**Kick-off: six-axis arc welding robot arm**

We are to develop a floor-mounted six-axis welding arm, complete with wire feeder and water-cooled torch. The buyer rents out welding cells to fabrication shops. Each arm is craned onto a skid, trucked, set up by strangers, knocked and sent on. We plan 300 a year. It is a premium product: uptime comes before price.

**Work**
- Payload: 15 kg at the tool flange.
- Reach: at least 1,650 mm from the base axis to the wrist centre.
- Base turn ±150° or more; torch roll ±180° or more.
- Three main axes 150°/s or faster, three wrist axes 350°/s.
- Repeatability ±0.1 mm.
- Wire: 1.2 mm at 18 m/min or more.
- The torch must enter a 20 mm gap to a depth of 50 mm.
- Nothing that feeds the torch may catch on work or clamps.

**Handling and abuse**
- At most 350 kg, and 1.8 m high when parked.
- A knock of 40 N on the torch's tip must stop the robot and leave the torch straight.
- Level covers on the lower body carry a boot, 800 N.
- Axis positions survive three months without power.
- Weld spatter, grinding dust, 0 to 40 °C.
- ISO 10218-1 applies.

**Given interfaces**
- Floor: steel plate with four M16 threads on a 300 mm square.
- Tools: six M6 and two 6 mm pins on an 86 mm circle, centred in a 48 mm bore.
- Controller: 200 V drives, cables with size 16B and 10B plugs.
- Welding source: 300 A at 60% duty, EN 60974-12 cable socket, size 50-70.
- Cooler: 3 bar, 6 mm hoses. The wire comes from a drum beside the robot.

**Making**
We have machining, gear cutting, sheet metal and assembly halls. Regular suppliers cover forging, moulding, founding in several metals and methods, stamping, heat treatment, extrusion, grinding, coating, welded frames and cable harnesses.

## Design

**What the arm must hold**

The worst static case is the arm stretched out level with 15 kg at the flange. The worst dynamic case is an emergency stop there. Rental use adds knocks, boots and unplugged months.

**Reach, and where the weight sits**

1. **Links.** The shoulder is 185 mm forward and 525 up, the lower arm 760, and the forearm 880 with a 200 offset. Reach is 185 + 760 + √(880² + 200²) = 1,847 mm. Parked with the lower arm upright and forearm level, the J4 housing tops out at 525 + 760 + 296 = 1,581 mm.

2. **A plain serial arm.** A parallel link would bring the elbow motor down to the shoulder, but its rod would limit how far the elbow folds. A balancer would relieve the shoulder, but would stand in the way when the arm leans back 100°. I accept larger drives instead.

3. **Iron below, aluminium from the elbow on.** Base, turret and lower arm are ductile iron. Elbow, forearm and wrist are A356, since their weight loads both shoulder and elbow. The lower arm is a closed box between its hubs: a 7 mm second wall closes the channel against twist, and the harness lies on it.

**Keeping the torch cable out of trouble**

4. **Through the arm.** A cable slung outside would hang where clamps are. Mine runs through a 72 mm bore on J4, along the forearm, and through the flange's 48 mm bore.

5. **One-sided wrist.** A fork would guard the cable on both sides. Mirroring this forearm, whose cover stands 188 mm off the axis, would make it 376 mm wide. One side is enough, and the cable stays open to view.

6. **Feeder behind the elbow.** A feeder on the floor would push wire through more than 2.3 m of liner; from here the torch cable is about 1 m. The feeder's weight also hangs behind J3, against the forearm's.

7. **Wrist motors at the forearm's root.** Belts drive J5 and J6. Two 1.65 kg motors moved back 0.43 m take 14 N m off the elbow.

**Six axes, need against rating**

8. **Drives.** J1 to J3 have cycloidal reducers, whose main bearings carry the links. J4 has a planetary gearbox and a spur pair. J5 has a hollow strain wave gear, which lets J6's shaft through. J6 has a belt, mitre gears and two spur pairs.

| Axis | Holding need | Rated |
|---|---|---|
| J1 | none; acceleration only | 980 N m |
| J2 | 15 × 9.81 × 1.84 = 271, plus about 850 own weight | 1,220 |
| J3 | 15 × 9.81 × 1.08 = 159, plus about 235 | 412 |
| J4 | hand bent square: 29 plus about 17; about 50 with the one-sided forearm's weight | 66 |
| J5 | 15 × 9.81 × 0.2 = 29, plus about 17 | 51 |
| J6 | load 100 mm off axis: 15 | 35 |

Own weights are estimates. J2 is limited by its motor (11.5 N m × 125, less losses), J3 by its reducer. The fastest motor is J5's: 400°/s × 68 is 4,530 rpm, of 5,000 allowed.

9. **J1 off its axis.** The motor stands 127.75 mm aside and drives a centre gear, so the harness rises through a 50 mm liner. Under the deck it lies in a loose turn, 950 mm long between its ties, which takes up ±170°.

10. **Play in J4 and J6.** Their gear bores are ground true to the hardened teeth. A shim closes J4's last mesh and a jack screw J6's, until each just runs free. About 2 arcmin should remain in each.

11. **Floor.** An emergency stop tips the base with an estimated 3,400 N m. Across the diagonal of the bolt square that is 3,400 / 0.424 = 8 kN on one bolt, little for M16.

**Wire, current, gas and water**

12. **Feeding.** A 275 rpm gear motor turns two grooved rolls at 175 rpm. With the wire's centre at 19.7 mm radius, that feeds 21.7 m/min. A spring of about 90 N, through a 60:26 lever, presses each bearing on the wire with about 200 N.

13. **Current.** 300 A at 60% heats like 232 A. Three 25 mm² leads carry it to the feeder at 3.1 A/mm², and four 10 mm² leads to the torch at 5.8. Feeder frame and power block are live, so laminate separates them from the arm. Hands can still touch them, and the screw heads on the bracket's far side, which are live too: all need an insulating cover. Its ways for the motor, the wire, the hoses and the three leads have to be worked out.

14. **Torch.** A bought shock sensor trips at 30 N, gives 6° and springs back. The nozzle is slim because its water jacket sits behind it. It is 17.4 mm thick 50 mm from its end.

15. **Harness.** Conduits cross the shoulder and elbow, clamped at both ends. The wrist motors' wires coil round a guide tube on J4's axis, apart from the torch cable.

16. **Memory and brakes.** Two lithium AA cells back up the encoders through a small board. Each axis's motor has a spring-applied brake.

**Making**

- Large links and the forearm cover: sand castings. At 300 a year patterns pay and dies do not. Most outer faces have 1.2° draft; joint faces carry about 3 mm to machine.
- Covers: 2 mm DC01, laser-cut; only the J4 motor cover is bent.
- J1, J4 and J6 pinions and the feed rolls: 16MnCr5, hobbed and carburised. J4 and J6 wheels: 42CrMo4, hobbed and induction hardened.
- Flange, round caps, most tubes and most torch pieces: turned; grinding is kept for press seats, bearings, gears, seal tracks and wire grooves.
- Insulators made here: phenolic laminate, milled or turned. Hood, boot and harness bushes: moulded EPDM.
- Bought: motors, reducers, bearings, belts and pulleys, mitre gears, shock sensor, connectors, buffers.

**Assembly and service**

1. Press the cable tube into the base from below and its liner in from above, then fit the turret with its J1 reducer.
2. Add the J1 motor, J2 drive, lower arm, elbow with its J3 reducer, J3 motor and J4 shaft.
3. Fit the forearm, J5 gear, finished wrist, motors and belts; tension the belts on slotted plates.
4. Lay the wrist harness, push the guide tube through its coil, then fit and shim the J4 motor.
5. Mount the bench-built feeder, lay the arm harness and close the covers.
6. Fit sensor, torch cable and torch. Set each axis's zero with a two-pin gauge.

In service, screws clamp the cable's two power pins and the torch, so both change with hand keys. J1 is greased from the connector plate.

**Check against the brief**

- Payload 15 kg: not shown yet, even for holding with the load's centre at the flange. J2 stands at about 92% of rating, J3 at 96% and J5 at 90%, on estimated own weights. These have to be worked out part by part; if they grow, J2 needs a larger motor, J3 and J5 larger reducers. The controller must also accelerate gently at full stretch. With the torch left on, a load centred more than about 30 mm beyond the flange exceeds J5's continuous rating.
- Reach: met, 1,847 mm.
- Base turn and roll: met, ±170° and ±205°. With J4 and J6 both at their ends the cable twists by up to 360°, more than its hose bears for long. This stays open: swivelling power pins, or a limit on both turns together, must be worked out.
- Speeds: met; the slowest are J3 at 180°/s and J4 and J5 at 400°/s.
- Repeatability: missed where J4's teeth float, elsewhere to be tested. J4's 3 arcmin, 2 in its last mesh and 1 from its gearbox, is 0.5 mm of free play at 546 mm with the hand bent square, so the result depends on weight holding the teeth to one side. The test must return to each point the same way, as is usual, and include the rolls of J4 where the weights balance and the teeth float. There 0.5 mm exceeds the 0.2 mm band, so a split, spring-loaded J4 pinion must close the last mesh, which leaves 1 arcmin or 0.16 mm; its narrower teeth have to be worked out for strength.
- Wire speed: met, 21.7 m/min.
- 20 mm gap: met, 17.4 mm.
- Nothing to catch: missed. The torch cable keeps close to the arm, but two water hoses lie on the hood below the flange, and the cooler's hoses and the wire's conduit hang outside as far as the feeder. A longer, wider hood must take in the first two, and one smooth sleeve, clamped close along the arm, the others; their slack at J1, J2 and J3 has to be worked out.
- Mass: estimated 291 kg; to be weighed.
- Parked height: met, 1,581 mm.
- Craning: not shown. One leg of the sling hooks into an M10 eye bolt, which stands on a post on the turret; the other goes round the turret's column. A standard M10 eye bolt lifts 230 kg straight up, less than the whole arm, and less at a slant, so the legs' shares of the load, or larger threads, have to be worked out.
- Knock: missed in some directions. The sensor trips at 30 N from the side, which is about 30 × 0.27 = 8 N m at its ball. A 40 N push along the flange axis has a lever of only 0.12 m there and gives 4.7 N m. A straight torch afterwards is to be tested. The sensor must be exchanged for one made to order, which also slides along its axis on a light spring and switch of its own and trips below 40 N from every side; the spring that holds 8 N m over the sensor's 28 mm radius would take about 290 N to push in. Whether the torch's weight and the arm's own acceleration set it off has to be tested.
- Boot: met only with the load spread over 100 mm each way. The turret lid is worst, at 124 MPa counted as a strip, where DC01 may yield at 140; its other two edges help. A heel bears on less, and the lid's thickness has to be worked out for it.
- Three months unpowered: six encoders at 0.1 mA use 1.3 Ah, within one cell's usual 2.4 Ah; to be tested.
- Spatter, dust and temperature: to be tested. The sheet covers have no gaskets, so dust can enter and the arm must not be hosed down; gaskets must be added.
- ISO 10218-1: missed as long as hands can reach the feeder's live parts; the rest is to be tested.
- Cable heating at 300 A: to be tested.
- Given interfaces: met in size, with floor holes on a 300 mm square, the tools' 86 mm circle and 48 mm bore, 16B and 10B sockets, a size 50-70 plug and 6 mm hoses. The torch's water flow at 3 bar has to be worked out.
- Cost: not costed.

The model that follows has none of the changes asked for above. All must be made before release.

design.py (build123d, millimetres) builds the pieces and their assembly, and ends with product, the parts list, where each made piece names the folder of its shop programs. Its other words: bodies: what moves as one, the first standing still; joins: how the copies of a body hold; joints: a tree, each at 0 in the pose drawn; stops: copies that meet at the end of a range; couples: gears, screws, belts and cables; springs: their two ends; order: each copy with the way it comes from, and how far; show: about six seconds of the product at work; stands: false if it is held, hung or bolted down; mounted: what a wall, door or bench holds; bends: pressed aside as the other moves; yearly: how many are made in a year; spec: the ratings, loads, sizes and flows of such a product; drives: what moves each axis; tools: tool points with their payload; harnesses: wires and cables with their ends, holds and runs, cut to length; tolerances: datums, sizes and fits that matter, by piece. Part 1 of 6:

FILE: design.py
import math
from functools import cache
from typing import NamedTuple

from build123d import *


# ---------------------------------------------------------------- kinds of size
UP, DOWN, FRONT, BACK, NEAR, FAR = (0, 0, 1), (0, 0, -1), (1, 0, 0), (-1, 0, 0), (0, -1, 0), (0, 1, 0)
PITCH = {3: 0.5, 4: 0.7, 5: 0.8, 6: 1, 8: 1.25, 10: 1.5, 12: 1.75, 14: 2, 16: 2, 20: 2.5}  # ISO 261 coarse
TAP_DRILL = {3: 2.5, 4: 3.3, 5: 4.2, 6: 5, 8: 6.8, 10: 8.5, 12: 10.2, 14: 12}
CLEAR = {3: 3.4, 4: 4.5, 5: 5.5, 6: 6.6, 8: 9, 10: 11, 12: 13.5, 14: 15.5, 16: 18}  # ISO 273
CAP_HEAD = {3: (5.5, 2.5), 4: (7, 3), 5: (8.5, 4), 6: (10, 5), 8: (13, 6), 10: (16, 8), 12: (18, 10), 14: (21, 12)}  # ISO 4762: head, key
LOW_HEAD = {3: 2, 5: 3.5, 6: 4}  # DIN 7984
WASHER = {5: (5.3, 10, 1), 6: (6.4, 12, 1.6), 8: (8.4, 16, 1.6), 10: (10.5, 20, 2), 16: (17, 30, 3)}  # ISO 7089


class Holes(NamedTuple):
    """Like holes. Kinds: through, blind, flat (a counterbore or spot face), ream, pin (blind, reamed in a jig), tap, tap through."""

    spots: list
    out: tuple
    d: float
    depth: float
    kind: str = "through"

    def seats(self, grip=0.0):
        return [Plane(Vector(p) + Vector(self.out) * grip, z_dir=self.out).location for p in self.spots]

    def above(self, height, d, depth, kind="through"):
        return Holes([tuple(s.position) for s in self.seats(height)], self.out, d, depth, kind)

    def clearance(self, grip):
        return self.above(grip, CLEAR[self.d], grip)

    def from_behind(self):
        return self.above(-self.depth, self.d, self.depth, self.kind)._replace(out=tuple(-v for v in self.out))

    def placed(self, place):
        planes = [Plane(place * seat) for seat in self.seats()]
        return self._replace(spots=[tuple(plane.origin) for plane in planes], out=tuple(planes[0].z_dir))

    def drilled(self):
        return self.depth + {"tap": 3 * PITCH.get(self.d, 0), "ream": 2}.get(self.kind, 0)

    def threads(self):
        return [{"male": False, "d": self.d, "pitch": PITCH[self.d], "from": list(a.position), "to": list(b.position)} for a, b in zip(self.seats(), self.seats(-self.depth))]


class Bore(NamedTuple):
    """A stepped bore: (diameter, depth) from the mouth inward. The diameters in fits have a lead-in."""

    at: tuple
    out: tuple
    steps: list
    fits: tuple = ()


class Pocket(NamedTuple):
    """A milled floor: its plane, its outline, and the height cleared above it."""

    plane: Plane
    rounds: list
    height: float


def polar(r, degrees, centre=(0, 0)):
    return (centre[0] + r * math.cos(math.radians(degrees)), centre[1] + r * math.sin(math.radians(degrees)))


def ring(d, count, start=0.0, centre=(0, 0)):
    return [polar(d / 2, start + 360 * k / count, centre) for k in range(count)]


def grid(us, vs):
    return [(u, v) for u in us for v in vs]


def on_x(x, spots):
    return [(x, y, z) for y, z in spots]


def on_y(y, spots):
    return [(x, y, z) for x, z in spots]


def on_z(z, spots):
    return [(x, y, z) for x, y in spots]


def slanted(degrees):
    """A direction in the arm's plane, so many degrees above +x."""
    return on_y(0, [polar(1, degrees)])[0]


def side(y):
    """The plane at y, seen from the near side: its x and y are the link's x and z."""
    return Plane.XZ.offset(-y)


def level(z):
    return Plane.XY.offset(z)


def facing(at, out):
    return Plane(at, z_dir=out)


def rounded(corners):
    """An outline is a list of rounds (x, y, radius), anticlockwise, joined by their tangents; a hollow one has a
    negative radius. This gives the rounds of a polygon with the corners (x, y, radius)."""
    rounds = []
    for k, (x, y, r) in enumerate(corners):
        a, b = ((Vector(p[0] - x, p[1] - y)).normalized() for p in (corners[k - 1], corners[(k + 1) % len(corners)]))
        centre = Vector(x, y) + (a + b).normalized() * (r / math.sin(math.acos(a.dot(b)) / 2))
        rounds.append((centre.X, centre.Y, math.copysign(r, b.cross(a).Z)))
    return rounds


def oblong(u0, u1, v0, v1, r):
    return rounded([(u0, v0, r), (u1, v0, r), (u1, v1, r), (u0, v1, r)])


def tangents(rounds):
    """The straight from each round to the next."""
    lines = []
    for (x, y, r), (u, v, s) in zip(rounds, rounds[1:] + rounds[:1]):
        way = math.degrees(math.atan2(v - y, u - x) - math.acos((r - s) / math.hypot(u - x, v - y)))
        lines.append((polar(r, way, (x, y)), polar(s, way, (u, v))))
    return lines


def grown(rounds, by, least=3):
    """The outline moved outward; a round that would get smaller than least keeps that radius."""
    lines, moved = tangents(rounds), []
    for k, (x, y, r) in enumerate(rounds):
        a, b = ((Vector(p) - Vector(x, y)) / r for p in (lines[k - 1][1], lines[k][0]))
        s = max(r + by, least) if r > 0 else min(r + by, -least)
        centre = Vector(x, y) + ((a + b) * ((r + by - s) / (1 + a.dot(b))) if s != r + by else Vector())
        moved.append((centre.X, centre.Y, s))
    return moved


def span(section):
    return min(z for _, z in section), max(z for _, z in section)


def grooved(d, bottom, z0, z1):
    return [(d, z0), (bottom, z0), (bottom, z1), (d, z1)]


def turned(corners):
    """A half section of (diameter, z); a corner written (diameter, z, size) is chamfered."""
    section = []
    for k, (d, z, *size) in enumerate(corners):
        ways = [Vector((p[0] - d) / 2, p[1] - z).normalized() for p in (corners[k - 1], corners[(k + 1) % len(corners)])]
        section += [(round(d + 2 * w.X * size[0], 3), round(z + w.Y * size[0], 3)) for w in ways] if size else [(d, z)]
    return section


# ---------------------------------------------------------------- axes and pose
SHOULDER = (185, 525)  # J2: forward of J1, above the floor
LOWER_ARM, ELBOW_OFFSET, FOREARM, HAND = 760, 200, 880, 200
SWING, LEAN, RISE, DROOP = 10, 32, 33, 121
ANCHORED = 22  # the floor bolts go so far into the cell's steel floor plate, on whose face the base stands

ORIGIN, BASE = Location(), Pos(0, 0, ANCHORED)
TURRET = BASE * Rot(0, 0, SWING)
ARM = TURRET * Pos(SHOULDER[0], 0, SHOULDER[1]) * Rot(0, -90 - LEAN, 0)  # x from J2 to J3, z toward the arm's back
ELBOW = ARM * Pos(LOWER_ARM, 0, 0) * Rot(0, 90 + LEAN - RISE, 0)  # on J3, x along the forearm
FORE = ELBOW * Pos(0, 0, ELBOW_OFFSET)  # x is J4
WRIST = FORE * Pos(FOREARM, 0, 0) * Rot(0, DROOP - 90, 0)  # y is J5, z is J6

# ---------------------------------------------------------------- general sizes
DRAFT, STOCK, LEAD, SHEET, BACKLASH, KEY_ROOM = 1.2, 3, 0.8, 2, 0.06, 0.3
PLAY, TIGHT, PRESS, BOND = 0.04, 0.02, 0.03, 0.03  # on the diameter: pilots, light and firm press fits, bonded rings
BLEND, SMALL_BLEND = 6, 3
SPOT_FACE, PLUG_FACE_D = 2, 14  # depth of a spot face in a cast skin, and its diameter under a sealing plug
SLOPE = math.tan(math.radians(DRAFT))


def zero_hole(spot, out, depth=6.5):
    """One of a pair of reamed holes on the two sides of a joint. A gauge with two pins enters both only at the axis's zero, where the encoder is then set."""
    return Holes([spot], out, 4, depth, "pin")


# ---------------------------------------------------------------- base
FOOT_HIGH, FOOT_BOLTS = 25, 300
FOOT = rounded([(*polar(r, a + q), 12) for q in (0, 90, 180, 270) for r, a in ((210, 19), (237, 40), (237, 50), (210, 71))])
PEDESTAL_D, PEDESTAL_TOP, PEDESTAL_BAND = 390, 168, 152
PEDESTAL_BORE, DECK_UNDER, DECK_TOP, J1_SEAT = 358, 88, 104, 110
BOX_BACK, BOX_HALF, BOX_TOP = -305, 120, 148
RATING_PLATE, RATING_SPOT = (114, 48, 0.5), (-241, 95)
TUNNEL = oblong(-100, 100, 16, 100, 14)
WELL, WELL_FLOOR = oblong(-287, -217, -85, 85, 11), 112  # battery well

# ---------------------------------------------------------------- turret
TURRET_PARTING, TURRET_WALL = -30, 10
SKIRT_D, SKIRT_UNDER, SKIRT_TOP = 424, 172, 204
J1_FLANGE, DOME_D, DOME_TOP = 160, 262, 232
SIDE_FACE, LID_SEAT = -230, 362
SIDE_BOX = rounded([(-212, 178, 8), (186, 178, 8), (186, 262, 20), (108, 272, 50), (-6, 338, 30), (-212, 290, 12)])
CENTRE_BOX, CENTRE_NEAR, CENTRE_FAR = oblong(-168, 90, 186, LID_SEAT + 5, 6), -100, 48
SHOULDER_D, SHOULDER_NEAR, J2_MOTOR_SEAT = 294, -106, 12
COLUMN = [  # height, back, front, near side, radius of the front corner
    (180, -40, 222, -140, 90), (250, -40, 262, -116, 85), (320, -34, 292, -106, 70),
    (390, 14, 316, -102, 62), (460, 60, 332, -99, 60), (520, 70, 326, -98, 60),
]
COLUMN_FAR = 8
EYE_SPOT, EYE_BOSS = (-75, -236), (280, 326)
FRONT_BOSS_SPOT, FRONT_BOSS = (276, -62), (282, 316)
BOSS_D = 36
SHOULDER_PADS = [[(*polar(r, a + q, SHOULDER), 4) for r, q in ((125, -6), (147, -5), (147, 5), (125, 6))] for a in (90, 0)]
SKIRT_PAD, SKIRT_PAD_HALF = oblong(200, 231, 174, 196, 3), 14
J1_MOTOR_SEAT, J1_PAD_HALF, J1_PAD_END = 246, 72, SKIRT_D / 2 + 1

# ---------------------------------------------------------------- lower arm
ARM_SEAT, ARM_INNER, ARM_FACE, ARM_WALL = -110, -112, -208, 13
ARM_FRONT, ARM_BACK, ARM_MIDDLE = -22, 132, 55
J2_HUB_D, J2_FLARE_D, J3_HUB_D, J3_FLARE_D = 224, 268, 164, 204
ARM_OUTLINE = [(0, 0, J2_HUB_D / 2), (222, ARM_FRONT - 205, -205), (575, ARM_FRONT - 215, -215), (LOWER_ARM, 0, J3_HUB_D / 2), (575, ARM_BACK - 110, 110), (190, ARM_BACK - 150, 150)]
ARM_PLAN = rounded([(-160, -168, 5), (-10, -168, 200), (150, ARM_FACE - STOCK, 120), (606, ARM_FACE - STOCK, 120), (750, -152, 160), (880, -152, 5), (880, -90, 5), (-160, -90, 5)])
ARM_FLOOR, J2_SCREW_SEAT, J3_SCREW_SEAT = -124, -144, -128
ARM_PADS = [(298, 48, 12), (540, 36, 6)]  # along the arm, length, height
# Between the hubs a second wall, the deck, closes the channel to a box against twist; the harness lies on it
DECK_LOW, DECK_HIGH, DECK_WALL, CELL_FLOOR = -150, -160, 7, -120
DECK_LINE = [(125, DECK_LOW), (222, DECK_LOW), (262, DECK_HIGH), (496, DECK_HIGH), (536, DECK_LOW), (625, DECK_LOW)]
ARM_DECK = rounded([(30, ARM_INNER - 3, 1), (85, -143, 20), *((x, y, 20) for x, y in DECK_LINE), (740, ARM_INNER - 3, 1)])
ARM_CELL = rounded([(112, CELL_FLOOR, 4), (112, -140, 4), *((x + 9 * (x < 200), y + DECK_WALL, 13) for x, y in DECK_LINE), (672, -128, 3), (672, CELL_FLOOR, 3)])
ARM_WINDOWS, WINDOW_D = [(190, 30), (290, 85), (470, 85), (590, 45)], 36  # for the core's prints
J3_LUG = [(LOWER_ARM, -r, 8) for r in (80, 98)]

# ---------------------------------------------------------------- elbow
ELBOW_WALL = 7
DRUM_D, DRUM_NEAR, NECK_NEAR = 220, -106, -100
ELBOW_BACK, ELBOW_FRONT, BARREL_D, BARREL_TAIL_D = 100, 345, 192, 124
FEEDER_SEAT, FEEDER_LUG = 40, oblong(-104, -14, 71, 97, 8)
NECK = rounded([(-106, -12, 20), (104, -12, 20), (140, 54, 70), (250, 51, 14), (343, 93, 17), (343, 256, 24), (190, 256, 60), (ELBOW_BACK + 2, 226, 20), (ELBOW_BACK + 2, 99, 50), (-112, 99, 20)])
ELBOW_FACE = -196
ELBOW_OUTLET, OUTLET_BOSS_D = (228, 92, 148), 56
ELBOW_BOX = rounded([(250, 56, 10), (338, 96, 14), (338, 228, 12), (254, 228, 14), (198, 146, 10)])
BAY_HALF, BAY_UNDER, BAY_KNEE, BAY_SLANT, BAY_FRONT = 54, 41, 290, 45, 334
BAY = oblong(ELBOW_BACK + 3, BAY_FRONT, 20, 190, 8)
BAY_SOLE = rounded([(60, BAY_UNDER, 3), (BAY_KNEE, BAY_UNDER, 4), (*polar(120, BAY_SLANT, (BAY_KNEE, BAY_UNDER)), 4), (370, 200, 3), (60, 200, 3)])
DRUM_LUG = [(*polar(r, a), 5) for r, a in ((90, -135), (121, -127), (121, -117), (90, -109))]

# ---------------------------------------------------------------- forearm
FORE_BACK, ROOT_FRONT, ROOT_D, NOSE_D, FORE_WALL = 382, 506, 114, 122, 6
FORE_FACE, FORE_CROWN, NOSE_INNER, FORE_TOP, FORE_UNDER = -174, -188, -110, 61, -90
FORE_OUTLINE = [(FORE_BACK + 14, FORE_UNDER + 14, 14), (625, FORE_UNDER + 120, 120), (822, -98, -50), (FOREARM, 0, NOSE_D / 2), (816, 128, -80), (600, FORE_TOP - 120, 120), (FORE_BACK + 22, FORE_TOP - 22, 22)]
FORE_RELIEF, RELIEF_SLANT = [(600, -126, 46), (794, -70, 46)], 30  # the beam's inner lower edge is bevelled away toward the waist
FORE_PLAN = rounded([(340, -200, 5), (980, -200, 5), (980, NOSE_INNER, 5), (690, NOSE_INNER, 300), (572, -94, 30), (545, -60, 25), (340, -60, 5)])
ROOT_SECTION = [(-110, -67, 20), (-54, -66, 20), (-22, -44, 30), (0, 0, ROOT_D / 2), (-110, 39, 20)]

# ---------------------------------------------------------------- wrist
WRIST_FACE, HEAD_D, HEAD_INNER, BEVEL_BOSS_D, BEVEL_BOSS = -101, 96, -80, 60, -43
GEARBOX_D, GEARBOX_TOP, GEARBOX_UNDER, PLATE_UNDER, PLATE_EDGE = 140, -121, -165, -186, 1.2
PEAR = [(0, 0, GEARBOX_D / 2), (-46, -53, 50), (-4, -38, 65)]
WRIST_SECTIONS = [  # height, and the rear and front rounds: the pear draws in to the neck under the head
    (GEARBOX_UNDER - STOCK, *PEAR[1:]),
    (-120, (-44, -55, 46), (-3, -42, 58)),
    (-65, (-39, -62, 37), (9, -63, 36)),
    (-10, (-20, -81, 18), (24, -81, 18)),
]
WRIST_SWEEP = rounded([(-130, -200, 1), (100, -200, 1), (100, GEARBOX_TOP, 1), (HEAD_INNER + 5, GEARBOX_TOP, 42), (HEAD_INNER + 1, 70, 1), (-130, 70, 1)])  # the inner face, seen from the front
WRIST_RIB = [(0, 0, BEVEL_BOSS_D / 2), (-72, -18, -41), (-41, -86, 25), (-43, -150, 25), (6, -150, 30)]  # over the mitre gears, their shaft and the idler
RIB_FOOT, WRIST_FACE_FOOT, GEARBOX_TAPER = -37, -108, 1 / 30
GATE_FLAT = -102.3  # where the casting's gate is milled off


# ---------------------------------------------------------------- bought drives, to catalogue sizes
class Cycloid(NamedTuple):
    """A two-stage cycloidal reducer. z runs from the carrier's face toward the motor."""

    length: float
    flange_d: float
    flange: tuple
    pilot_d: float
    carrier_d: float
    bore: float
    case_m: int
    case_spots: list
    carrier_m: int
    carrier_spots: list
    face_ring: int  # the O-ring on the carrier's face, inside its screws

    def taps(self):
        return Holes(on_z(0, self.carrier_spots), DOWN, self.carrier_m, 24, "tap")

    def grip(self):
        return self.flange[1] - self.flange[0]


class Servo(NamedTuple):
    """A servo motor. The flange face is z = 0 and the shaft points to -z; the sockets face -x."""

    square: float
    flange: float
    pilot_d: float
    circle: float
    m: int
    shaft: tuple
    key: tuple  # width, reach from the axis, length
    stator_end: float
    brake_end: float
    end: float
    cap: float

    def spots(self, centre=(0, 0)):
        return ring(self.circle, 4, 45, centre)


class Gear(NamedTuple):
    module: float
    teeth: int
    backlash: float = BACKLASH

    def pitch_r(self):
        return self.module * self.teeth / 2

    def tip_d(self):
        return self.module * (self.teeth + 2)

    def mate(self, turned, other, toward):
        """How far the other gear, which lies in that direction, is turned when the two mesh."""
        return toward + 180 + (180 + (toward - turned) * self.teeth) / other.teeth


RV1 = Cycloid(73, 250, (28, 50), 210, 176, 71, 10, ring(232, 14), 12, ring(138, 9), 110)
RV2 = Cycloid(104, 238, (35, 60), 202, 174, 43, 10, ring(221, 16, 11.25), 12, [polar(70, g + a) for g in (60, 180, 300) for a in range(-40, 41, 20)], 110)
RV3 = Cycloid(76, 190, (18, 42), 160, 128, 43, 8, ring(176, 12, 15), 14, [polar(43, g + a) for g in (85, 265) for a in (-33, 0, 33)], 60)
LARGE = Servo(130, 12, 110, 145, 8, (22, 45), (6, 13.5, 32), 92, 120, 178, 92)
MEDIUM = LARGE._replace(stator_end=84, brake_end=116, end=142, cap=78)
SMALL = Servo(60, 6, 50, 70, 5, (14, 30), (5, 9, 20), 64, 90, 114, 48)
O_RING, GLAND, MOTOR_RING = 2, 1.5, 112  # cord, depth of its groove, bore of the ring under a motor's flange
MOTOR_GLAND = (MOTOR_RING + 2 * O_RING, GLAND)
GLAND_WIDE, THIN_RING, THIN_GLAND = 2.65, 1.5, (2, 1.15)  # width of that groove; the wrist's cord, and the width and depth of its groove

# ---------------------------------------------------------------- base, machined
FOOT_HOLES = Holes(on_z(FOOT_HIGH, grid(*[(-FOOT_BOLTS / 2, FOOT_BOLTS / 2)] * 2)), UP, CLEAR[16], FOOT_HIGH)
FOOT_DOWELS = Holes(on_z(FOOT_HIGH + 3, [polar(210, a) for a in (57, 123, 237, 303)]), UP, 9, FOOT_HIGH + 7)  # they hold it for machining
FLOOR_BOLT = WASHER[16][2] + FOOT_HIGH + ANCHORED
FOOT_SPOTS = FOOT_HOLES.above(5, 32, 5, "flat")
J1_ZERO_WAY = 30
BASE_ZERO, SKIRT_ZERO = (zero_hole((*polar(r, J1_ZERO_WAY), z), (*polar(1, J1_ZERO_WAY), 0)) for r, z in ((190, 161), (SKIRT_D / 2, 181)))
J1_TUBE_D, J1_TUBE_TOP = 65, 240
J1_TUBE_SEAT, J1_TUBE_TRACK = J1_TUBE_D + 0.07, J1_TUBE_D - 0.1
# Fresh grease comes by a hose from the socket plate into a sump under the reducer, and drives the old up through it and out at the turret's vent
J1_SUMP, J1_FILL_ANGLE = 3, 260
J1_SEAT_BORE = Bore((0, 0, J1_SEAT + 9), UP, [(210, 5), (RV1.carrier_d, 9), (RV1.face_ring - 5, 9 + J1_SUMP), (J1_TUBE_D, J1_SEAT - DECK_UNDER + 10)], (RV1.carrier_d, J1_TUBE_D))
J1_FILL_PORT = Holes([(*polar(45, J1_FILL_ANGLE), DECK_UNDER)], DOWN, 5, 6, "tap")
J1_FILL_WAY = J1_FILL_PORT.above(0, 4, J1_SEAT - J1_SUMP - DECK_UNDER)
J1_CARRIER_HOLES = Holes(on_z(J1_SEAT, RV1.carrier_spots), UP, CLEAR[12], J1_SEAT - DECK_UNDER)
DECK_FACING = Bore((0, 0, DECK_UNDER - 5), DOWN, [(190, 5), (J1_TUBE_D, 9)], (J1_TUBE_D,))
J1_STOP_R, STOP_LUG_TOP, STOP_FOOT_TOP = 160, 140, 116
STOP_LUG, STOP_FOOT = (oblong(-J1_STOP_R - 24, -J1_STOP_R + inward, -half, half, 5) for inward, half in ((28, 11), (36, 20)))  # cast onto both deck and wall
HOLE_PLUG = (10, 10)  # thread and length of the flush plugs that close the clamping holes of deck and skirt
DECK_TAPS = Holes(on_z(DECK_TOP, ring(310, 4, 45)), UP, HOLE_PLUG[0], DECK_TOP - DECK_UNDER, "tap through")  # they hold it for machining
DRAIN_SLANT = polar(1, -25)  # the deck drains outward through the wall, away from the wires under it
DECK_DRAINS = [Holes([(*polar(PEDESTAL_D / 2, a), DECK_TOP - 10)], (*polar(DRAIN_SLANT[0], a), DRAIN_SLANT[1]), 8, 36) for a in (65, 110)]
BASE_POST_R, BASE_POST_WAY, CABLE_PAN_D, CABLE_PAN_THICK = 152, 120, 360, 4  # three posts carry the pan on which the J1 loop glides
EARTH_SPOTS = [(-105, -45), (-110, 30)]  # the second earth screw is the screens'
BASE_POST_TAPS, EARTH_TAPS = (Holes(on_z(z, spots), DOWN, 6, DECK_TOP - z, "tap through") for z, spots in ((DECK_UNDER + 2, ring(2 * BASE_POST_R, 3, BASE_POST_WAY)), (DECK_UNDER + 3.5, EARTH_SPOTS)))
EARTH_FACES = EARTH_TAPS.above(2, 16, 2, "flat")  # left bare
CABLE_TUBE = turned([(57, DECK_UNDER - 5, 2), (69, DECK_UNDER - 5, 0.5), (69, DECK_UNDER), (J1_TUBE_SEAT, DECK_UNDER), (J1_TUBE_SEAT, J1_SEAT), (J1_TUBE_TRACK, J1_SEAT + 2), (J1_TUBE_TRACK, J1_TUBE_TOP, 1), (57, J1_TUBE_TOP, 2)])
# The wires turn in a plastic liner. It hangs on its collar, and its bead springs out into the chamfer at the tube's foot
LINER_BORE, LINER_D, LINER_BEAD, LINER_COLLAR = 50, 56.6, 57.8, (63, 3)
LINER_END = span(CABLE_TUBE)[0] - J1_TUBE_TOP - LINER_COLLAR[1]
LINER_WAIST = [(LINER_BEAD, LINER_END + 4.3), (LINER_D, LINER_END + 4.9), (LINER_D, 0)]
TUBE_LINER = turned([(LINER_BORE, LINER_END, 2), (LINER_D - 0.4, LINER_END), (LINER_BEAD, LINER_END + 3.5), *LINER_WAIST, (LINER_COLLAR[0], 0), LINER_COLLAR, (LINER_BORE, LINER_COLLAR[1], 2.5)])
BATTERY_LID = oblong(-302, -202, -102, 102, 8)
BATTERY_LID_TAPS = Holes(on_z(BOX_TOP, grid((-293, -211), (-93, 93))), UP, 5, 11, "tap")
BOX_TOP_FACE = Pocket(level(BOX_TOP), oblong(-325, -199, -135, 135, 11), 6)
BATTERY_WELL = Pocket(level(WELL_FLOOR), WELL, BOX_TOP - WELL_FLOOR)
WELL_HOLE = Holes([(-252, 0, WELL_FLOOR)], UP, 25, 14)
BOARD_SPOT, BOARD_SIZE, BOARD_CORNER, BOARD_THICK, BOARD_HOLES, BOARD_LIFT = (-252, -50), (58, 52), 3, 1.6, grid((-24, 24), (-21, 21)), 6
BOARD_TAPS = Holes([(BOARD_SPOT[0] + x, BOARD_SPOT[1] + y, WELL_FLOOR) for x, y in BOARD_HOLES], UP, 3, 7, "tap")
HOLDER_SPOT = (-252, 50)
HOLDER_TAPS = Holes([(HOLDER_SPOT[0] + x, HOLDER_SPOT[1], WELL_FLOOR) for x in (-22, 22)], UP, 3, 7, "tap")
SOCKET_PLATE = oblong(-114, 114, 2, 136, 6)
SOCKET_PLATE_TAPS = Holes(on_x(BOX_BACK, grid((-106, 106), (10, 112))), BACK, 5, 11, "tap")

# ---------------------------------------------------------------- turret, machined
CENTRE_GEAR, J1_PINION = Gear(1.75, 112), Gear(1.75, 34)
J1_MOTOR_SPOT, J1_TEETH = (0, CENTRE_GEAR.pitch_r() + J1_PINION.pitch_r()), (192, 204)
J1_BEARING, J1_SEAL = (80, 100, 10), (J1_TUBE_D, 90, 10)  # 6816 and an oil seal: bore, outside, width
J1_BEARING_AT, J1_SEAL_AT = 206, 217
J1_BORE = Bore((0, 0, J1_FLANGE - 5), DOWN, [(290, 5), (RV1.pilot_d, 53), (J1_BEARING[1] + BOND, 61), (J1_SEAL[1], 72), (70, 82)], (RV1.pilot_d, J1_BEARING[1] + BOND, J1_SEAL[1]))
J1_CASE_TAPS = Holes(on_z(J1_FLANGE, RV1.case_spots), DOWN, RV1.case_m, 20, "tap")
J1_MOTOR_FACE = Pocket(level(J1_MOTOR_SEAT), oblong(-90, 90, 62, 230, 11), 9)
J1_MOTOR_BORE = Bore((*J1_MOTOR_SPOT, J1_MOTOR_SEAT), UP, [MOTOR_GLAND, (LARGE.pilot_d, 8), (70, 57)], (LARGE.pilot_d,))
J1_MOTOR_TAPS = Holes(on_z(J1_MOTOR_SEAT, LARGE.spots(J1_MOTOR_SPOT)), UP, LARGE.m, 16, "tap")
STOP_SLEEVE = (25, 31, 50)  # bore, outside, length. It pads a touch; a runaway bends the pin, which is then renewed
STOP_PIN_SEAT = Holes([(J1_STOP_R, 0, SKIRT_UNDER + 1)], DOWN, STOP_SLEEVE[0] - 0.04, 40, "flat")
STOP_BOSS, STOP_BOSS_END = oblong(J1_STOP_R - 36, J1_STOP_R + 26, 190, 224, 10), 26
STOP_PIN = turned([(0, -STOP_SLEEVE[2] - 3), (28, -STOP_SLEEVE[2] - 3, 0.8), (28, -STOP_SLEEVE[2]), (STOP_SLEEVE[0], -STOP_SLEEVE[2]), (STOP_SLEEVE[0], STOP_PIN_SEAT.depth, 1), (0, STOP_PIN_SEAT.depth)])
J1_GREASE_INLET = Holes([(-92, 8, DOME_TOP + 1 - SPOT_FACE)], UP, 8, 25 - SPOT_FACE, "tap through")  # under the lid
J1_GREASE_VENT = Holes([(0, J1_PAD_END - SPOT_FACE, 226)], FAR, 8, 10, "tap")
J1_VENT_WAY = J1_GREASE_VENT._replace(d=6, depth=52 - SPOT_FACE, kind="through")
J1_INLET_FACE, J1_VENT_FACE = (port.above(SPOT_FACE, d, SPOT_FACE, "flat") for port, d in ((J1_GREASE_INLET, 25), (J1_GREASE_VENT, PLUG_FACE_D)))
SKIRT_TAPS = Holes(on_z(SKIRT_TOP + 1, [polar(178, a) for a in (15, 35, 55, 125, 140, 155)]), UP, HOLE_PLUG[0], 14, "tap")  # they hold it for machining
SKIRT_HOLES = SKIRT_TAPS.above(0, TAP_DRILL[SKIRT_TAPS.d], SKIRT_TOP + 1 - SKIRT_UNDER)
STOP_PIN_SPOT = STOP_PIN_SEAT.above(3, 32, 3, "flat")
J2_CASE_SEAT = ARM_SEAT + RV2.flange[1]
J2_BORE = Bore(*on_y(SHOULDER_NEAR - 1, [SHOULDER]), NEAR, [(248, J2_CASE_SEAT - SHOULDER_NEAR + 1), (RV2.pilot_d, 86)], (RV2.pilot_d,))
J2_CASE_TAPS = Holes([(SHOULDER[0] + x, J2_CASE_SEAT, SHOULDER[1] - y) for x, y in RV2.case_spots], NEAR, RV2.case_m, 18, "tap")
MOTOR_PAD = oblong(-68, 68, -68, 68, 12)
J2_MOTOR_BORE = Bore(*on_y(J2_MOTOR_SEAT, [SHOULDER]), FAR, [MOTOR_GLAND, (LARGE.pilot_d, 17)], (LARGE.pilot_d,))
J2_MOTOR_FACE = Pocket(Plane(J2_MOTOR_BORE.at, FRONT, FAR), MOTOR_PAD, 4)
J2_MOTOR_TAPS = Holes(on_y(J2_MOTOR_SEAT, LARGE.spots(SHOULDER)), FAR, LARGE.m, 15, "tap through")
J2_GREASE_FACES = Holes(on_y(J2_MOTOR_SEAT + STOCK, ring(162, 4, 0, SHOULDER)), FAR, PLUG_FACE_D, SPOT_FACE, "flat")
J2_GREASE_PORTS = J2_GREASE_FACES.above(-SPOT_FACE, 8, 19 - SPOT_FACE, "tap through")  # inlets and vents
SHOULDER_ZERO = zero_hole((SHOULDER[0] + 149.5, -88, SHOULDER[1]), FRONT)
COLUMN_TAPS = Holes(on_y(SHOULDER_NEAR, [(130, 335), (130, 360)]), NEAR, 6, 14, "tap through")  # for the user's hose bracket
SIDE_FACING = Pocket(side(SIDE_FACE), rounded([(-230, 160, 11), (205, 160, 11), (205, 355, 11), (-53, 355, 11), (-53, 277, 0.2), (-97, 277, 0.2), (-97, 355, 11), (-230, 355, 11)]), 6)
SIDE_COVER = rounded([(-210, 181, 6), (158, 181, 6), (158, 264, 8), (108, 270, 50), (-6, 336, 30), (-51, 325, 3), (-51, 275, 5), (-99, 275, 5), (-99, 314, 3), (-210, 288, 10)])
SIDE_TAPS = Holes(on_y(SIDE_FACE, [(-199, 279), (-199, 195), (-16, 322), (141, 255)]), NEAR, 6, 11, "tap")
SIDE_BIG_TAPS = Holes(on_y(SIDE_FACE, [(-26, 193), (137, 193)]), NEAR, 8, 12, "tap")
LID = oblong(-165, -42, -96, 44, 6)
LID_FACE = Pocket(level(LID_SEAT), oblong(-185, -39, -116, 64, 11), 8)
LID_TAPS = Holes(on_z(LID_SEAT, [(-76, -88), (-76, 36), (-157, -72), (-157, 20)]), UP, 6, 11, "tap")
TURRET_GROMMET = Holes([(126, COLUMN_FAR - 1, 300)], FAR, 32, 16, "flat")
TURRET_POST_TAP = Holes([(-66, -38, DOME_TOP + 1)], UP, 6, 12, "tap")
BUFFER_D, BUFFER_HIGH, PAD_HIGH = 40, 22, 15


def buffer_tap(box, face, near, depth=13, kind="tap"):
    """A tap square to the drafted side of a cast box, where that side comes nearest to a place."""
    sides = [Edge.make_line(*on_y(face - STOCK, line)) for line in tangents(box)]
    edge = min(sides, key=lambda e: e.distance_to(near))
    out = ((edge % 0).cross(Vector(NEAR)) + Vector(NEAR) * SLOPE).normalized()
    return Holes([tuple(Vector(near) - out * (Vector(near) - edge @ 0).dot(out))], tuple(out), 8, depth, kind)


FRONT_BUFFER_TAP, REAR_BUFFER_TAP = (buffer_tap(SIDE_BOX, SIDE_FACE, near) for near in ((185, -172, 229), (-142, -180, 306)))

# The conduit's clamps, with x the way the conduit leaves. Each is a saddle on the inside of a cover and a cap, drawn together by two screws from the cover's side.
# The outer half grips the conduit; the inner half squeezes a slit rubber bush onto the wires.
CONDUIT_D, CLAMP_SIZE, CLAMP_AXIS, CLAMP_FRONT = 47, (20, 74, 56), 28, 6
CLAMP_BITE, CLAMP_EAR, CLAMP_RING = 1, 9, 55  # drawn shut, the bore is so much under the sleeve
CLAMP_SADDLE, CLAMP_EARS = (oblong(-CLAMP_SIZE[1] / 2, CLAMP_SIZE[1] / 2, low, high, 1) for low, high in ((-CLAMP_AXIS, 0), (-CLAMP_AXIS - CLAMP_EAR, -CLAMP_AXIS)))
CLAMP_CAP = [CLAMP_EARS[0], (-30, -CLAMP_AXIS - CLAMP_EAR - 5.5, -5.5), (0, -CLAMP_AXIS, CLAMP_RING / 2), (30, -CLAMP_AXIS - CLAMP_EAR - 5.5, -5.5), *CLAMP_EARS[1:]]
CLAMP_BORE = Bore((0, -CLAMP_AXIS, CLAMP_SIZE[0]), UP, [(CONDUIT_D - CLAMP_BITE, CLAMP_SIZE[0] + 0.5)])
CLAMP_BACK, HARNESS_D, HARNESS_GRIP, BUSH_SLIT = CLAMP_FRONT - CLAMP_SIZE[0], 25, 10, 0.8
HARNESS_BUSH = [(HARNESS_D - 1, -3), (52, -3), (52, 0), (CONDUIT_D + 0.4, 0), (CONDUIT_D, HARNESS_GRIP), (HARNESS_D - 1.5, HARNESS_GRIP)]
TURRET_CLAMP = side(SIDE_FACE).location * Pos(46, 278) * Rot(0, 0, 60)
ARM_CLAMPS = [side(ARM_FACE).location * Pos(x, ARM_MIDDLE) * Rot(0, 0, way) for x, way in ((202, 180), (556, 0))]
ELBOW_CLAMP = side(ELBOW_FACE).location * Pos(242, 115) * Rot(0, 0, 210)
CLAMP_NARROW, CLAMP_WIDE = (Holes([(0, y, 0), (0, -y, 0)], UP, 5, 7.5, "tap") for y in (21, 31))
CLAMP_PINCH = Holes(on_z(-CLAMP_AXIS, grid((-8.5,), (-30, 30))), UP, 4, CLAMP_EAR + 1, "tap through")
CLAMP_SEATS = CLAMP_PINCH.above(CLAMP_AXIS, 8, 12, "flat")
PINCH_GRIP = CLAMP_AXIS - CLAMP_SEATS.depth
CLAMP_FLAT = Plane.YZ.offset(CLAMP_BACK)  # saddle and cap are drawn in this plane
TURRET_MOUTH, ELBOW_MOUTH = (Pocket(Plane(place).offset(-CLAMP_SIZE[2]), oblong(0, 60, -28, 28, 11), CLAMP_SIZE[2]) for place in (TURRET_CLAMP, ELBOW_CLAMP))

# ---------------------------------------------------------------- lower arm, machined
ARM_COVER = rounded([(168, -10, 4), (592, -10, 4), (602, 120, 4), (150, 120, 4)])
ARM_COVER_TAPS = Holes(on_y(ARM_FACE, [(178, -2), (161, 112), (394, -2), (394, 112), (582, -2), (591, 112)]), NEAR, 6, 12, "tap")
J2_HUB_BORE, J3_HUB_BORE = (Bore((x, ARM_SEAT + 3, 0), FAR, [(rv.carrier_d, 3), (rv.face_ring - 5, 6)], (rv.carrier_d,)) for x, rv in ((0, RV2), (LOWER_ARM, RV3)))  # pilot and grease room
J2_HUB_HOLES = Holes([(x, J2_SCREW_SEAT, -y) for x, y in RV2.carrier_spots], NEAR, CLEAR[12], ARM_SEAT - J2_SCREW_SEAT)
J3_HUB_HOLES = Holes([(LOWER_ARM + x, J3_SCREW_SEAT, -y) for x, y in RV3.carrier_spots], NEAR, CLEAR[14], ARM_SEAT - J3_SCREW_SEAT)
J2_HUB_FACING = Bore((0, J2_SCREW_SEAT - 5, 0), NEAR, [(166, 5)])
J3_HUB_FACING = Bore((LOWER_ARM, J3_SCREW_SEAT - 5, 0), NEAR, [(114, 5)])
J2_GREASE_TAP = Holes([(-42, J2_SCREW_SEAT, -21)], NEAR, 10, J2_HUB_HOLES.depth, "tap through")
J3_GREASE_TAP = Holes([(LOWER_ARM - 20, J3_SCREW_SEAT, 0)], NEAR, 10, J3_HUB_HOLES.depth, "tap through")
ARM_EARTH_TAP = Holes([(300, DECK_HIGH + 1, 15)], NEAR, 6, DECK_WALL - 1, "tap through")
ARM_EARTH_FACE = ARM_EARTH_TAP.above(2, EARTH_FACES.d, 2, "flat")
ARM_DRAINS = Holes(on_y(CELL_FLOOR, ARM_WINDOWS), NEAR, 9, ARM_INNER - CELL_FLOOR)
ARM_ZEROS = [zero_hole((0, -118, -J2_FLARE_D / 2), DOWN), zero_hole((-J2_FLARE_D / 2, -118, 0), BACK), zero_hole((LOWER_ARM, -118, -106), DOWN)]  # J2 upright and level, J3

# ---------------------------------------------------------------- elbow, machined, and the J4 drive
J3_CASE_SEAT, J3_MOTOR_SEAT = ARM_SEAT + RV3.flange[1], 0
J3_BORE = Bore((0, DRUM_NEAR - 1, 0), NEAR, [(198, J3_CASE_SEAT - DRUM_NEAR + 1), (RV3.pilot_d, 68)], (RV3.pilot_d,))
J3_CASE_TAPS = Holes(on_y(J3_CASE_SEAT, RV3.case_spots), NEAR, RV3.case_m, 18, "tap")
J3_MOTOR_BORE = Bore((0, J3_MOTOR_SEAT, 0), FAR, [MOTOR_GLAND, (MEDIUM.pilot_d, 18)], (MEDIUM.pilot_d,))
J3_MOTOR_FACE = Pocket(Plane(J3_MOTOR_BORE.at, FRONT, FAR), MOTOR_PAD, 4)
J3_MOTOR_TAPS = Holes(on_y(J3_MOTOR_SEAT, MEDIUM.spots()), FAR, MEDIUM.m, 16, "tap through")
J3_GREASE_FACES = Holes(on_y(J3_MOTOR_SEAT + STOCK, [(-74.5, 0), (0, -74.5)]), FAR, PLUG_FACE_D, SPOT_FACE, "flat")
J3_GREASE_PORTS = J3_GREASE_FACES.above(-SPOT_FACE, 8, 20 - SPOT_FACE, "tap through")
FEEDER_LUG_TAPS = Holes(on_y(FEEDER_SEAT, [(-86, 84), (-32, 84)]), FAR, 8, 16, "tap")
# The wheels of J4 and J6 have induction-hardened teeth; their bores are then ground true to the teeth, and sit tight on ground seats.
# Shim and jack screw close the last meshes in until they just run free at their tightest spot, which leaves about 2 arcmin at the widest.
FINE_BACKLASH = 0.03
J4_GEAR, J4_PINION, J4_TEETH = Gear(1.5, 96, FINE_BACKLASH), Gear(1.5, 32, FINE_BACKLASH), (301, 315)
J4_MOTOR_Z = ELBOW_OFFSET - J4_GEAR.pitch_r() - J4_PINION.pitch_r()
J4_FRONT_BEARING, J4_REAR_BEARING, J4_SEAL, J4_NUT = (90, 125, 18), (80, 110, 16), (105, 125, 12), (85, 110, 16)  # 6918, 6916, oil seal, KM17
J4_FRONT_AT, J4_REAR_AT, J4_FLANGE, J4_BORE_D, J4_GEAR_SEAT = 343, 266, (367, 385), 72, 86
J4_SHIM = (90, 109.8, 1)  # DIN 988, chosen at assembly to preload the two bearings
J4_ROOM_BACK, J4_SHOULDER = 294, 284.5
J4_BORE = Bore((ELBOW_FRONT, 0, ELBOW_OFFSET), FRONT, [(152, ELBOW_FRONT - J4_ROOM_BACK), (114, 63), (J4_REAR_BEARING[1] + BOND, ELBOW_FRONT - J4_REAR_AT + J4_SHIM[2])], (152, J4_REAR_BEARING[1] + BOND))
J4_SPACER = turned([(80.1, J4_REAR_AT + J4_REAR_BEARING[2]), (88, J4_REAR_AT + J4_REAR_BEARING[2]), (88, J4_SHOULDER), (80.1, J4_SHOULDER, 0.4)])  # the rear bearing's abutment
J4_GREASE_PORT = Holes([(326, BARREL_D / 2 - 1, ELBOW_OFFSET)], FAR, 8, 20, "tap through")
J4_GREASE_FACE = J4_GREASE_PORT.above(1.5, 13, 1.5, "flat")
ELBOW_ZEROS = [zero_hole((108, -96, 0), FRONT), zero_hole((339, BARREL_D / 2, ELBOW_OFFSET), FAR)]
J4_CAP_THICK, J4_CAP_CIRCLE = 12, 172
J4_CAP_TAPS = Holes(on_x(ELBOW_FRONT, ring(J4_CAP_CIRCLE, 6, 30, (0, ELBOW_OFFSET))), FRONT, 8, 17, "tap")
J4_CAP_HOLES = Holes(on_z(ELBOW_FRONT + J4_CAP_THICK, ring(J4_CAP_CIRCLE, 6)), UP, CLEAR[8], J4_CAP_THICK)
J4_CAP_GLAND = (152 - 2 * GLAND, 339.5, 339.5 + GLAND_WIDE)
J4_CAP = turned([(125 - TIGHT, 337, LEAD), (152 - PLAY, 337, LEAD), *grooved(152 - PLAY, *J4_CAP_GLAND), (152 - PLAY, ELBOW_FRONT), (BARREL_D, ELBOW_FRONT, 0.5), (BARREL_D, ELBOW_FRONT + J4_CAP_THICK, 1.5), (152, ELBOW_FRONT + J4_CAP_THICK), (138, 379), (125, 379, LEAD), (125, J4_FLANGE[0]), (116, J4_FLANGE[0]), (116, 361), (125 - TIGHT, 361)])
J4_RELIEF, J4_GEAR_LAND = (82, 298, 302), (303, 343.5)
J4_TUBE = turned([(J4_BORE_D, J4_REAR_AT, 1.5), (80 + TIGHT, J4_REAR_AT, LEAD), (80 + TIGHT, J4_SHOULDER), (85, J4_SHOULDER, 1.2), (85, 298), (82, 298), (82, 302), (85, 302), *((J4_GEAR_SEAT + TIGHT, z) for z in J4_GEAR_LAND), (90, J4_GEAR_LAND[1], LEAD), (90, 361), (99, 361), (99, J4_FLANGE[0]), (105 - PLAY, J4_FLANGE[0], 1), (105 - PLAY, J4_FLANGE[1], 0.5), (J4_BORE_D, J4_FLANGE[1], 1)])
J4_KEY, J4_KEY_AT = (25, 8, 7), (39.5, 322)  # DIN 6885 A
J4_GEAR_KEY = (J4_KEY[1], J4_KEY_AT[0] + J4_KEY[2])
J4_KEY_PLANE = Plane((J4_KEY_AT[0], 0, J4_KEY_AT[1]), UP, FRONT)
J4_KEY_SEAT = Pocket(J4_KEY_PLANE, [(x * (J4_KEY[0] - J4_KEY[1]) / 2, 0, J4_KEY[1] / 2) for x in (-1, 1)], 4)
J4_GEAR_BLANK = turned([(J4_GEAR_SEAT, J4_TEETH[0], 0.5), (J4_GEAR.tip_d(), J4_TEETH[0], 0.5), (J4_GEAR.tip_d(), J4_TEETH[1], 0.5), (100, J4_TEETH[1]), (100, J4_FRONT_AT, 0.5), (J4_GEAR_SEAT, J4_FRONT_AT, 0.5)])
GEARHEAD_FACE, GEARHEAD_LONG, GEARHEAD_SHAFT, GEARHEAD_KEY = 277, 50, (16, 38), (5, 10, 20)
J4_PINION_AT, J4_PINION_TEETH, J1_PINION_TEETH = 293, (7, 23), (0, 14)
J4_PINION_BLANK = turned([(16, 0, 0.5), (32, 0, 0.5), (32, J4_PINION_TEETH[0]), *((J4_PINION.tip_d(), z, 0.5) for z in J4_PINION_TEETH), (16, J4_PINION_TEETH[1], 0.5)])
J4_PINION_TAP = Holes([(16, 0, 3.5)], FRONT, 4, 6, "tap through")
J1_PINION_BLANK = turned([(22, 0, 0.5), (J1_PINION.tip_d(), 0, 0.5), (J1_PINION.tip_d(), 14, 0.5), (44, 14), (44, 40, 0.5), (22, 40, 0.5)])
J1_PINION_TAP = Holes([(22, 0, 28)], FRONT, 6, 9, "tap through")
# The bracket is a closed case round the pinion. With a seal on the gearhead's shaft and sealant on its joint it shuts the gears' grease room;
# the shim in that joint is chosen to set the mesh.
J4_PAD, J4_PAD_BACK, J4_MESH_SHIM, J4_BRACKET_WALL, J4_BRACKET_HALF = 118, 287.5, 0.5, 9, 40

PINION_SEAL, PINION_SEAL_AT, PINION_WAY = (22, 28, 4), 4.5, (J4_PINION_AT - 1, J4_PINION_AT + J4_PINION_TEETH[1] + 2)
J4_WINDOW = Pocket(Plane((0, 0, J4_PAD + 14), FRONT, DOWN), oblong(*PINION_WAY, -29, 29, 8.5), 14)
J4_PAD_FACE = Pocket(Plane((0, 0, J4_PAD), FRONT, DOWN), oblong(276, 325.5, -41.5, 41.5, 8.2), 4)
J4_PAD_TAPS = Holes(on_z(J4_PAD, grid((293, 309), (-35, 35))), DOWN, 5, 9, "tap")
J4_PAD_DOWELS = Holes(on_z(J4_PAD, grid((301,), (-35, 35))), DOWN, 4 - PRESS, 6, "blind")
# the bracket has its origin on the gearhead's face, z forward and x down
J4_BRACKET_TOP, J4_BRACKET_JOINT, J4_BRACKET_FLOOR, J4_BRACKET_UNDER = -32, J4_MOTOR_Z - J4_PAD + J4_MESH_SHIM, 27, 33
J4_BRACKET_LONG, J4_BRACKET_CHAMFER = 47, 6
J4_BRACKET_PLAN, MESH_SHIM = (rounded([(-J4_BRACKET_HALF, back, 1), (J4_BRACKET_HALF, back, 1), (J4_BRACKET_HALF, J4_BRACKET_LONG, 9), (-J4_BRACKET_HALF, J4_BRACKET_LONG, 9)]) for back in (0, J4_PAD_BACK - GEARHEAD_FACE))
J4_BRACKET_FACE, PINION_ROOM = (Pocket(Plane((x, 0, 0), NEAR, BACK), rounds, height) for x, rounds, height in (
    (J4_BRACKET_JOINT, oblong(-52, 52, J4_BRACKET_WALL, 58, 9), J4_BRACKET_JOINT - J4_BRACKET_TOP), (J4_BRACKET_FLOOR, oblong(-29, 29, *(x - GEARHEAD_FACE for x in PINION_WAY), 6.5), J4_BRACKET_FLOOR - J4_BRACKET_JOINT)))
J4_BRACKET_HOLES, J4_BRACKET_DOWELS = (Holes([(J4_BRACKET_JOINT, y, x - GEARHEAD_FACE) for x, y, _ in pad.spots], BACK, *hole)
                                       for pad, hole in ((J4_PAD_TAPS, (CLEAR[5], J4_BRACKET_UNDER - J4_BRACKET_JOINT)), (J4_PAD_DOWELS, (4 + PRESS, 7, "blind"))))
J4_BRACKET_BORE = Bore((0, 0, 0), DOWN, [(SMALL.pilot_d, PINION_SEAL_AT), (PINION_SEAL[1], PINION_SEAL_AT + PINION_SEAL[2]), (PINION_SEAL[0] + 1, 16)], (SMALL.pilot_d, PINION_SEAL[1]))
J4_BRACKET_TAPS = Holes(on_z(0, SMALL.spots()), DOWN, 5, 11, "tap")
J4_BRACKET_DRAIN = Holes([(J4_BRACKET_UNDER, 18, 26)], FRONT, 8, J4_BRACKET_UNDER - J4_BRACKET_FLOOR, "tap through")
BAY_FLAT_SPOTS, BAY_SLANT_SPOTS = grid((118 - BAY_KNEE, 184 - BAY_KNEE), (-48, 48)), grid((16,), (-48, 48))
BAY_FLAT, BAY_RAMP = (Plane((BAY_KNEE, 0, BAY_UNDER), slanted(a), slanted(a - 90)) for a in (0, BAY_SLANT))
BAY_COVER_LEGS = (184, 60)
BAY_FLAT_TAPS, BAY_RAMP_TAPS = (Holes([tuple(plane.from_local_coords(p)) for p in spots], tuple(plane.z_dir), 5, 10, "tap") for plane, spots in ((BAY_FLAT, BAY_FLAT_SPOTS), (BAY_RAMP, BAY_SLANT_SPOTS)))
ELBOW_COVER_TAPS = Holes(on_y(ELBOW_FACE, [(327, 217), (262, 217), (328, 106)]), NEAR, 6, 12, "tap")
ELBOW_BUFFER_TAP = buffer_tap(ELBOW_BOX, ELBOW_FACE, (266, -172, 63), 18, "tap through")
UPPER_BUFFER_TAP = buffer_tap(ELBOW_BOX, ELBOW_FACE, (222, -136, 181), 18, "tap through")
ELBOW_GROMMET = Holes([ELBOW_OUTLET], FAR, 40, 58, "flat")
OUTER_POST_TAP = Holes([(125, BAY_HALF, 119)], FAR, 6, 12, "tap through")
ELBOW_POST_TAP = Holes([(ELBOW_BACK - 2, -42, ELBOW_OFFSET)], BACK, 6, 8, "tap through")
GUIDE_TUBE, GUIDE_HOLE = (45, 2, 92), 56  # outside, wall, rear end; the cored hole round it

# ---------------------------------------------------------------- wire feeder, in the elbow's frame
# A gear motor's pinion turns two grooved rolls. Over each, a sprung arm presses a ball bearing onto the wire with 200 N; 275 rpm at the pinion feed 22 m a minute.
# Frame, rolls and power block are live; pinion and knobs are plastic, and the motor sits on an insulator.
FEEDER = ((-242, -68), (-20, 35), (107, 228))
FEED_CENTRE, FEED_BAY, FEED_FLOOR, FEED_WALL = -148, 61, 136, 22  # middle, half length, floor and back wall of the open bay
FEED_PINION, FEED_WHEEL, FEED_TEETH = Gear(1, 28), Gear(1, 44), (12, 21)
ROLL_D, ROLL_REACH, PRESSURE_ROLL, ROLL_SHIM, ROLL_BUSH = 40, FEED_PINION.pitch_r() + FEED_WHEEL.pitch_r(), (10, 30, 9), (10.1, 16, 0.5), (10, 14, 25)  # 6200, DIN 988, ISO 2795
FEED_AXIS = (FEED_CENTRE, ELBOW_OFFSET - ROLL_D / 2)
ROLL_AXLE, LEVER_AXLE = (10, 30, 8, 13), (8, 20, 6, 11)  # ISO 7379: shoulder and thread, each with its length
LEVER_PIVOT, LEVER_R, LEVER_HALF, KNOB_REACH = (10, 234), 9, LEVER_AXLE[1] / 2 - 0.1, 70


def paired(reach, v):
    """Two spots, so far behind and before the feeder's middle."""
    return [(FEED_CENTRE - reach, v), (FEED_CENTRE + reach, v)]


FEED_BACK, FEED_FRONT, FEED_TOP = FEED_CENTRE - FEED_BAY, FEED_CENTRE + FEED_BAY, LEVER_PIVOT[1] + LEVER_R
POWER_BLOCK = ((FEED_FRONT, -32), (-12, FEED_WALL), (168, FEEDER[2][1]))
FEEDER_NOSE = POWER_BLOCK[0][1]
FEEDER_FRAME = rounded([*((x, FEEDER[2][0], 4) for x in FEEDER[0]), (FEEDER[0][1], FEEDER[2][1], 4),
                        *((FEED_CENTRE + u, z, r) for u, z, r in ((32, FEEDER[2][1], 12), (17, FEED_TOP, 6), (-17, FEED_TOP, 6), (-32, FEEDER[2][1], 12))), (FEEDER[0][0], FEEDER[2][1], 4)])
FEED_ROOM = [(FEED_BACK, 266, 11), (FEED_BACK, FEED_FLOOR, 11), (FEED_FRONT, FEED_FLOOR, 11), (FEED_FRONT, POWER_BLOCK[2][0], 1), (-55, POWER_BLOCK[2][0], 11), (-55, 266, 11)]
LEVER_BOSS = [(FEED_CENTRE + u, z, r) for u, z, r in ((20, 266, 11), (20, 203, 4), (-20, 203, 4), (-20, 266, 11))]
FEED_POCKETS = [Pocket(side(LEVER_AXLE[1] / 2), rounded(FEED_ROOM), LEVER_AXLE[1] / 2 - FEEDER[1][0]), Pocket(side(FEED_WALL), rounded(FEED_ROOM + LEVER_BOSS), FEED_WALL - LEVER_AXLE[1] / 2)]
FEED_PLATE = FEEDER[1][1] - FEED_WALL
ROLL_TAPS = Holes(on_y(FEED_WALL, paired(ROLL_REACH, FEED_AXIS[1])), NEAR, ROLL_AXLE[2], FEED_PLATE, "tap through")
LEVER_TAPS = Holes(on_y(LEVER_AXLE[1] / 2, paired(*LEVER_PIVOT)), NEAR, LEVER_AXLE[2], 13, "tap")
STUD_TAPS = [Holes(on_z(FEEDER[2][1], [spot]), UP, 6, 12, "tap") for spot in paired(KNOB_REACH, 0)]
ROLL_ENDS, WIRE_GROOVE = (FEED_WALL - ROLL_AXLE[1] + 0.1, FEED_WALL - 0.1), [(ROLL_D, -0.7), (ROLL_D - 2.2, -0.41), (ROLL_D - 2.2, 0.41), (ROLL_D, 0.7)]  # a vee of 30 degrees, which grips 1.2 wire by its flanks
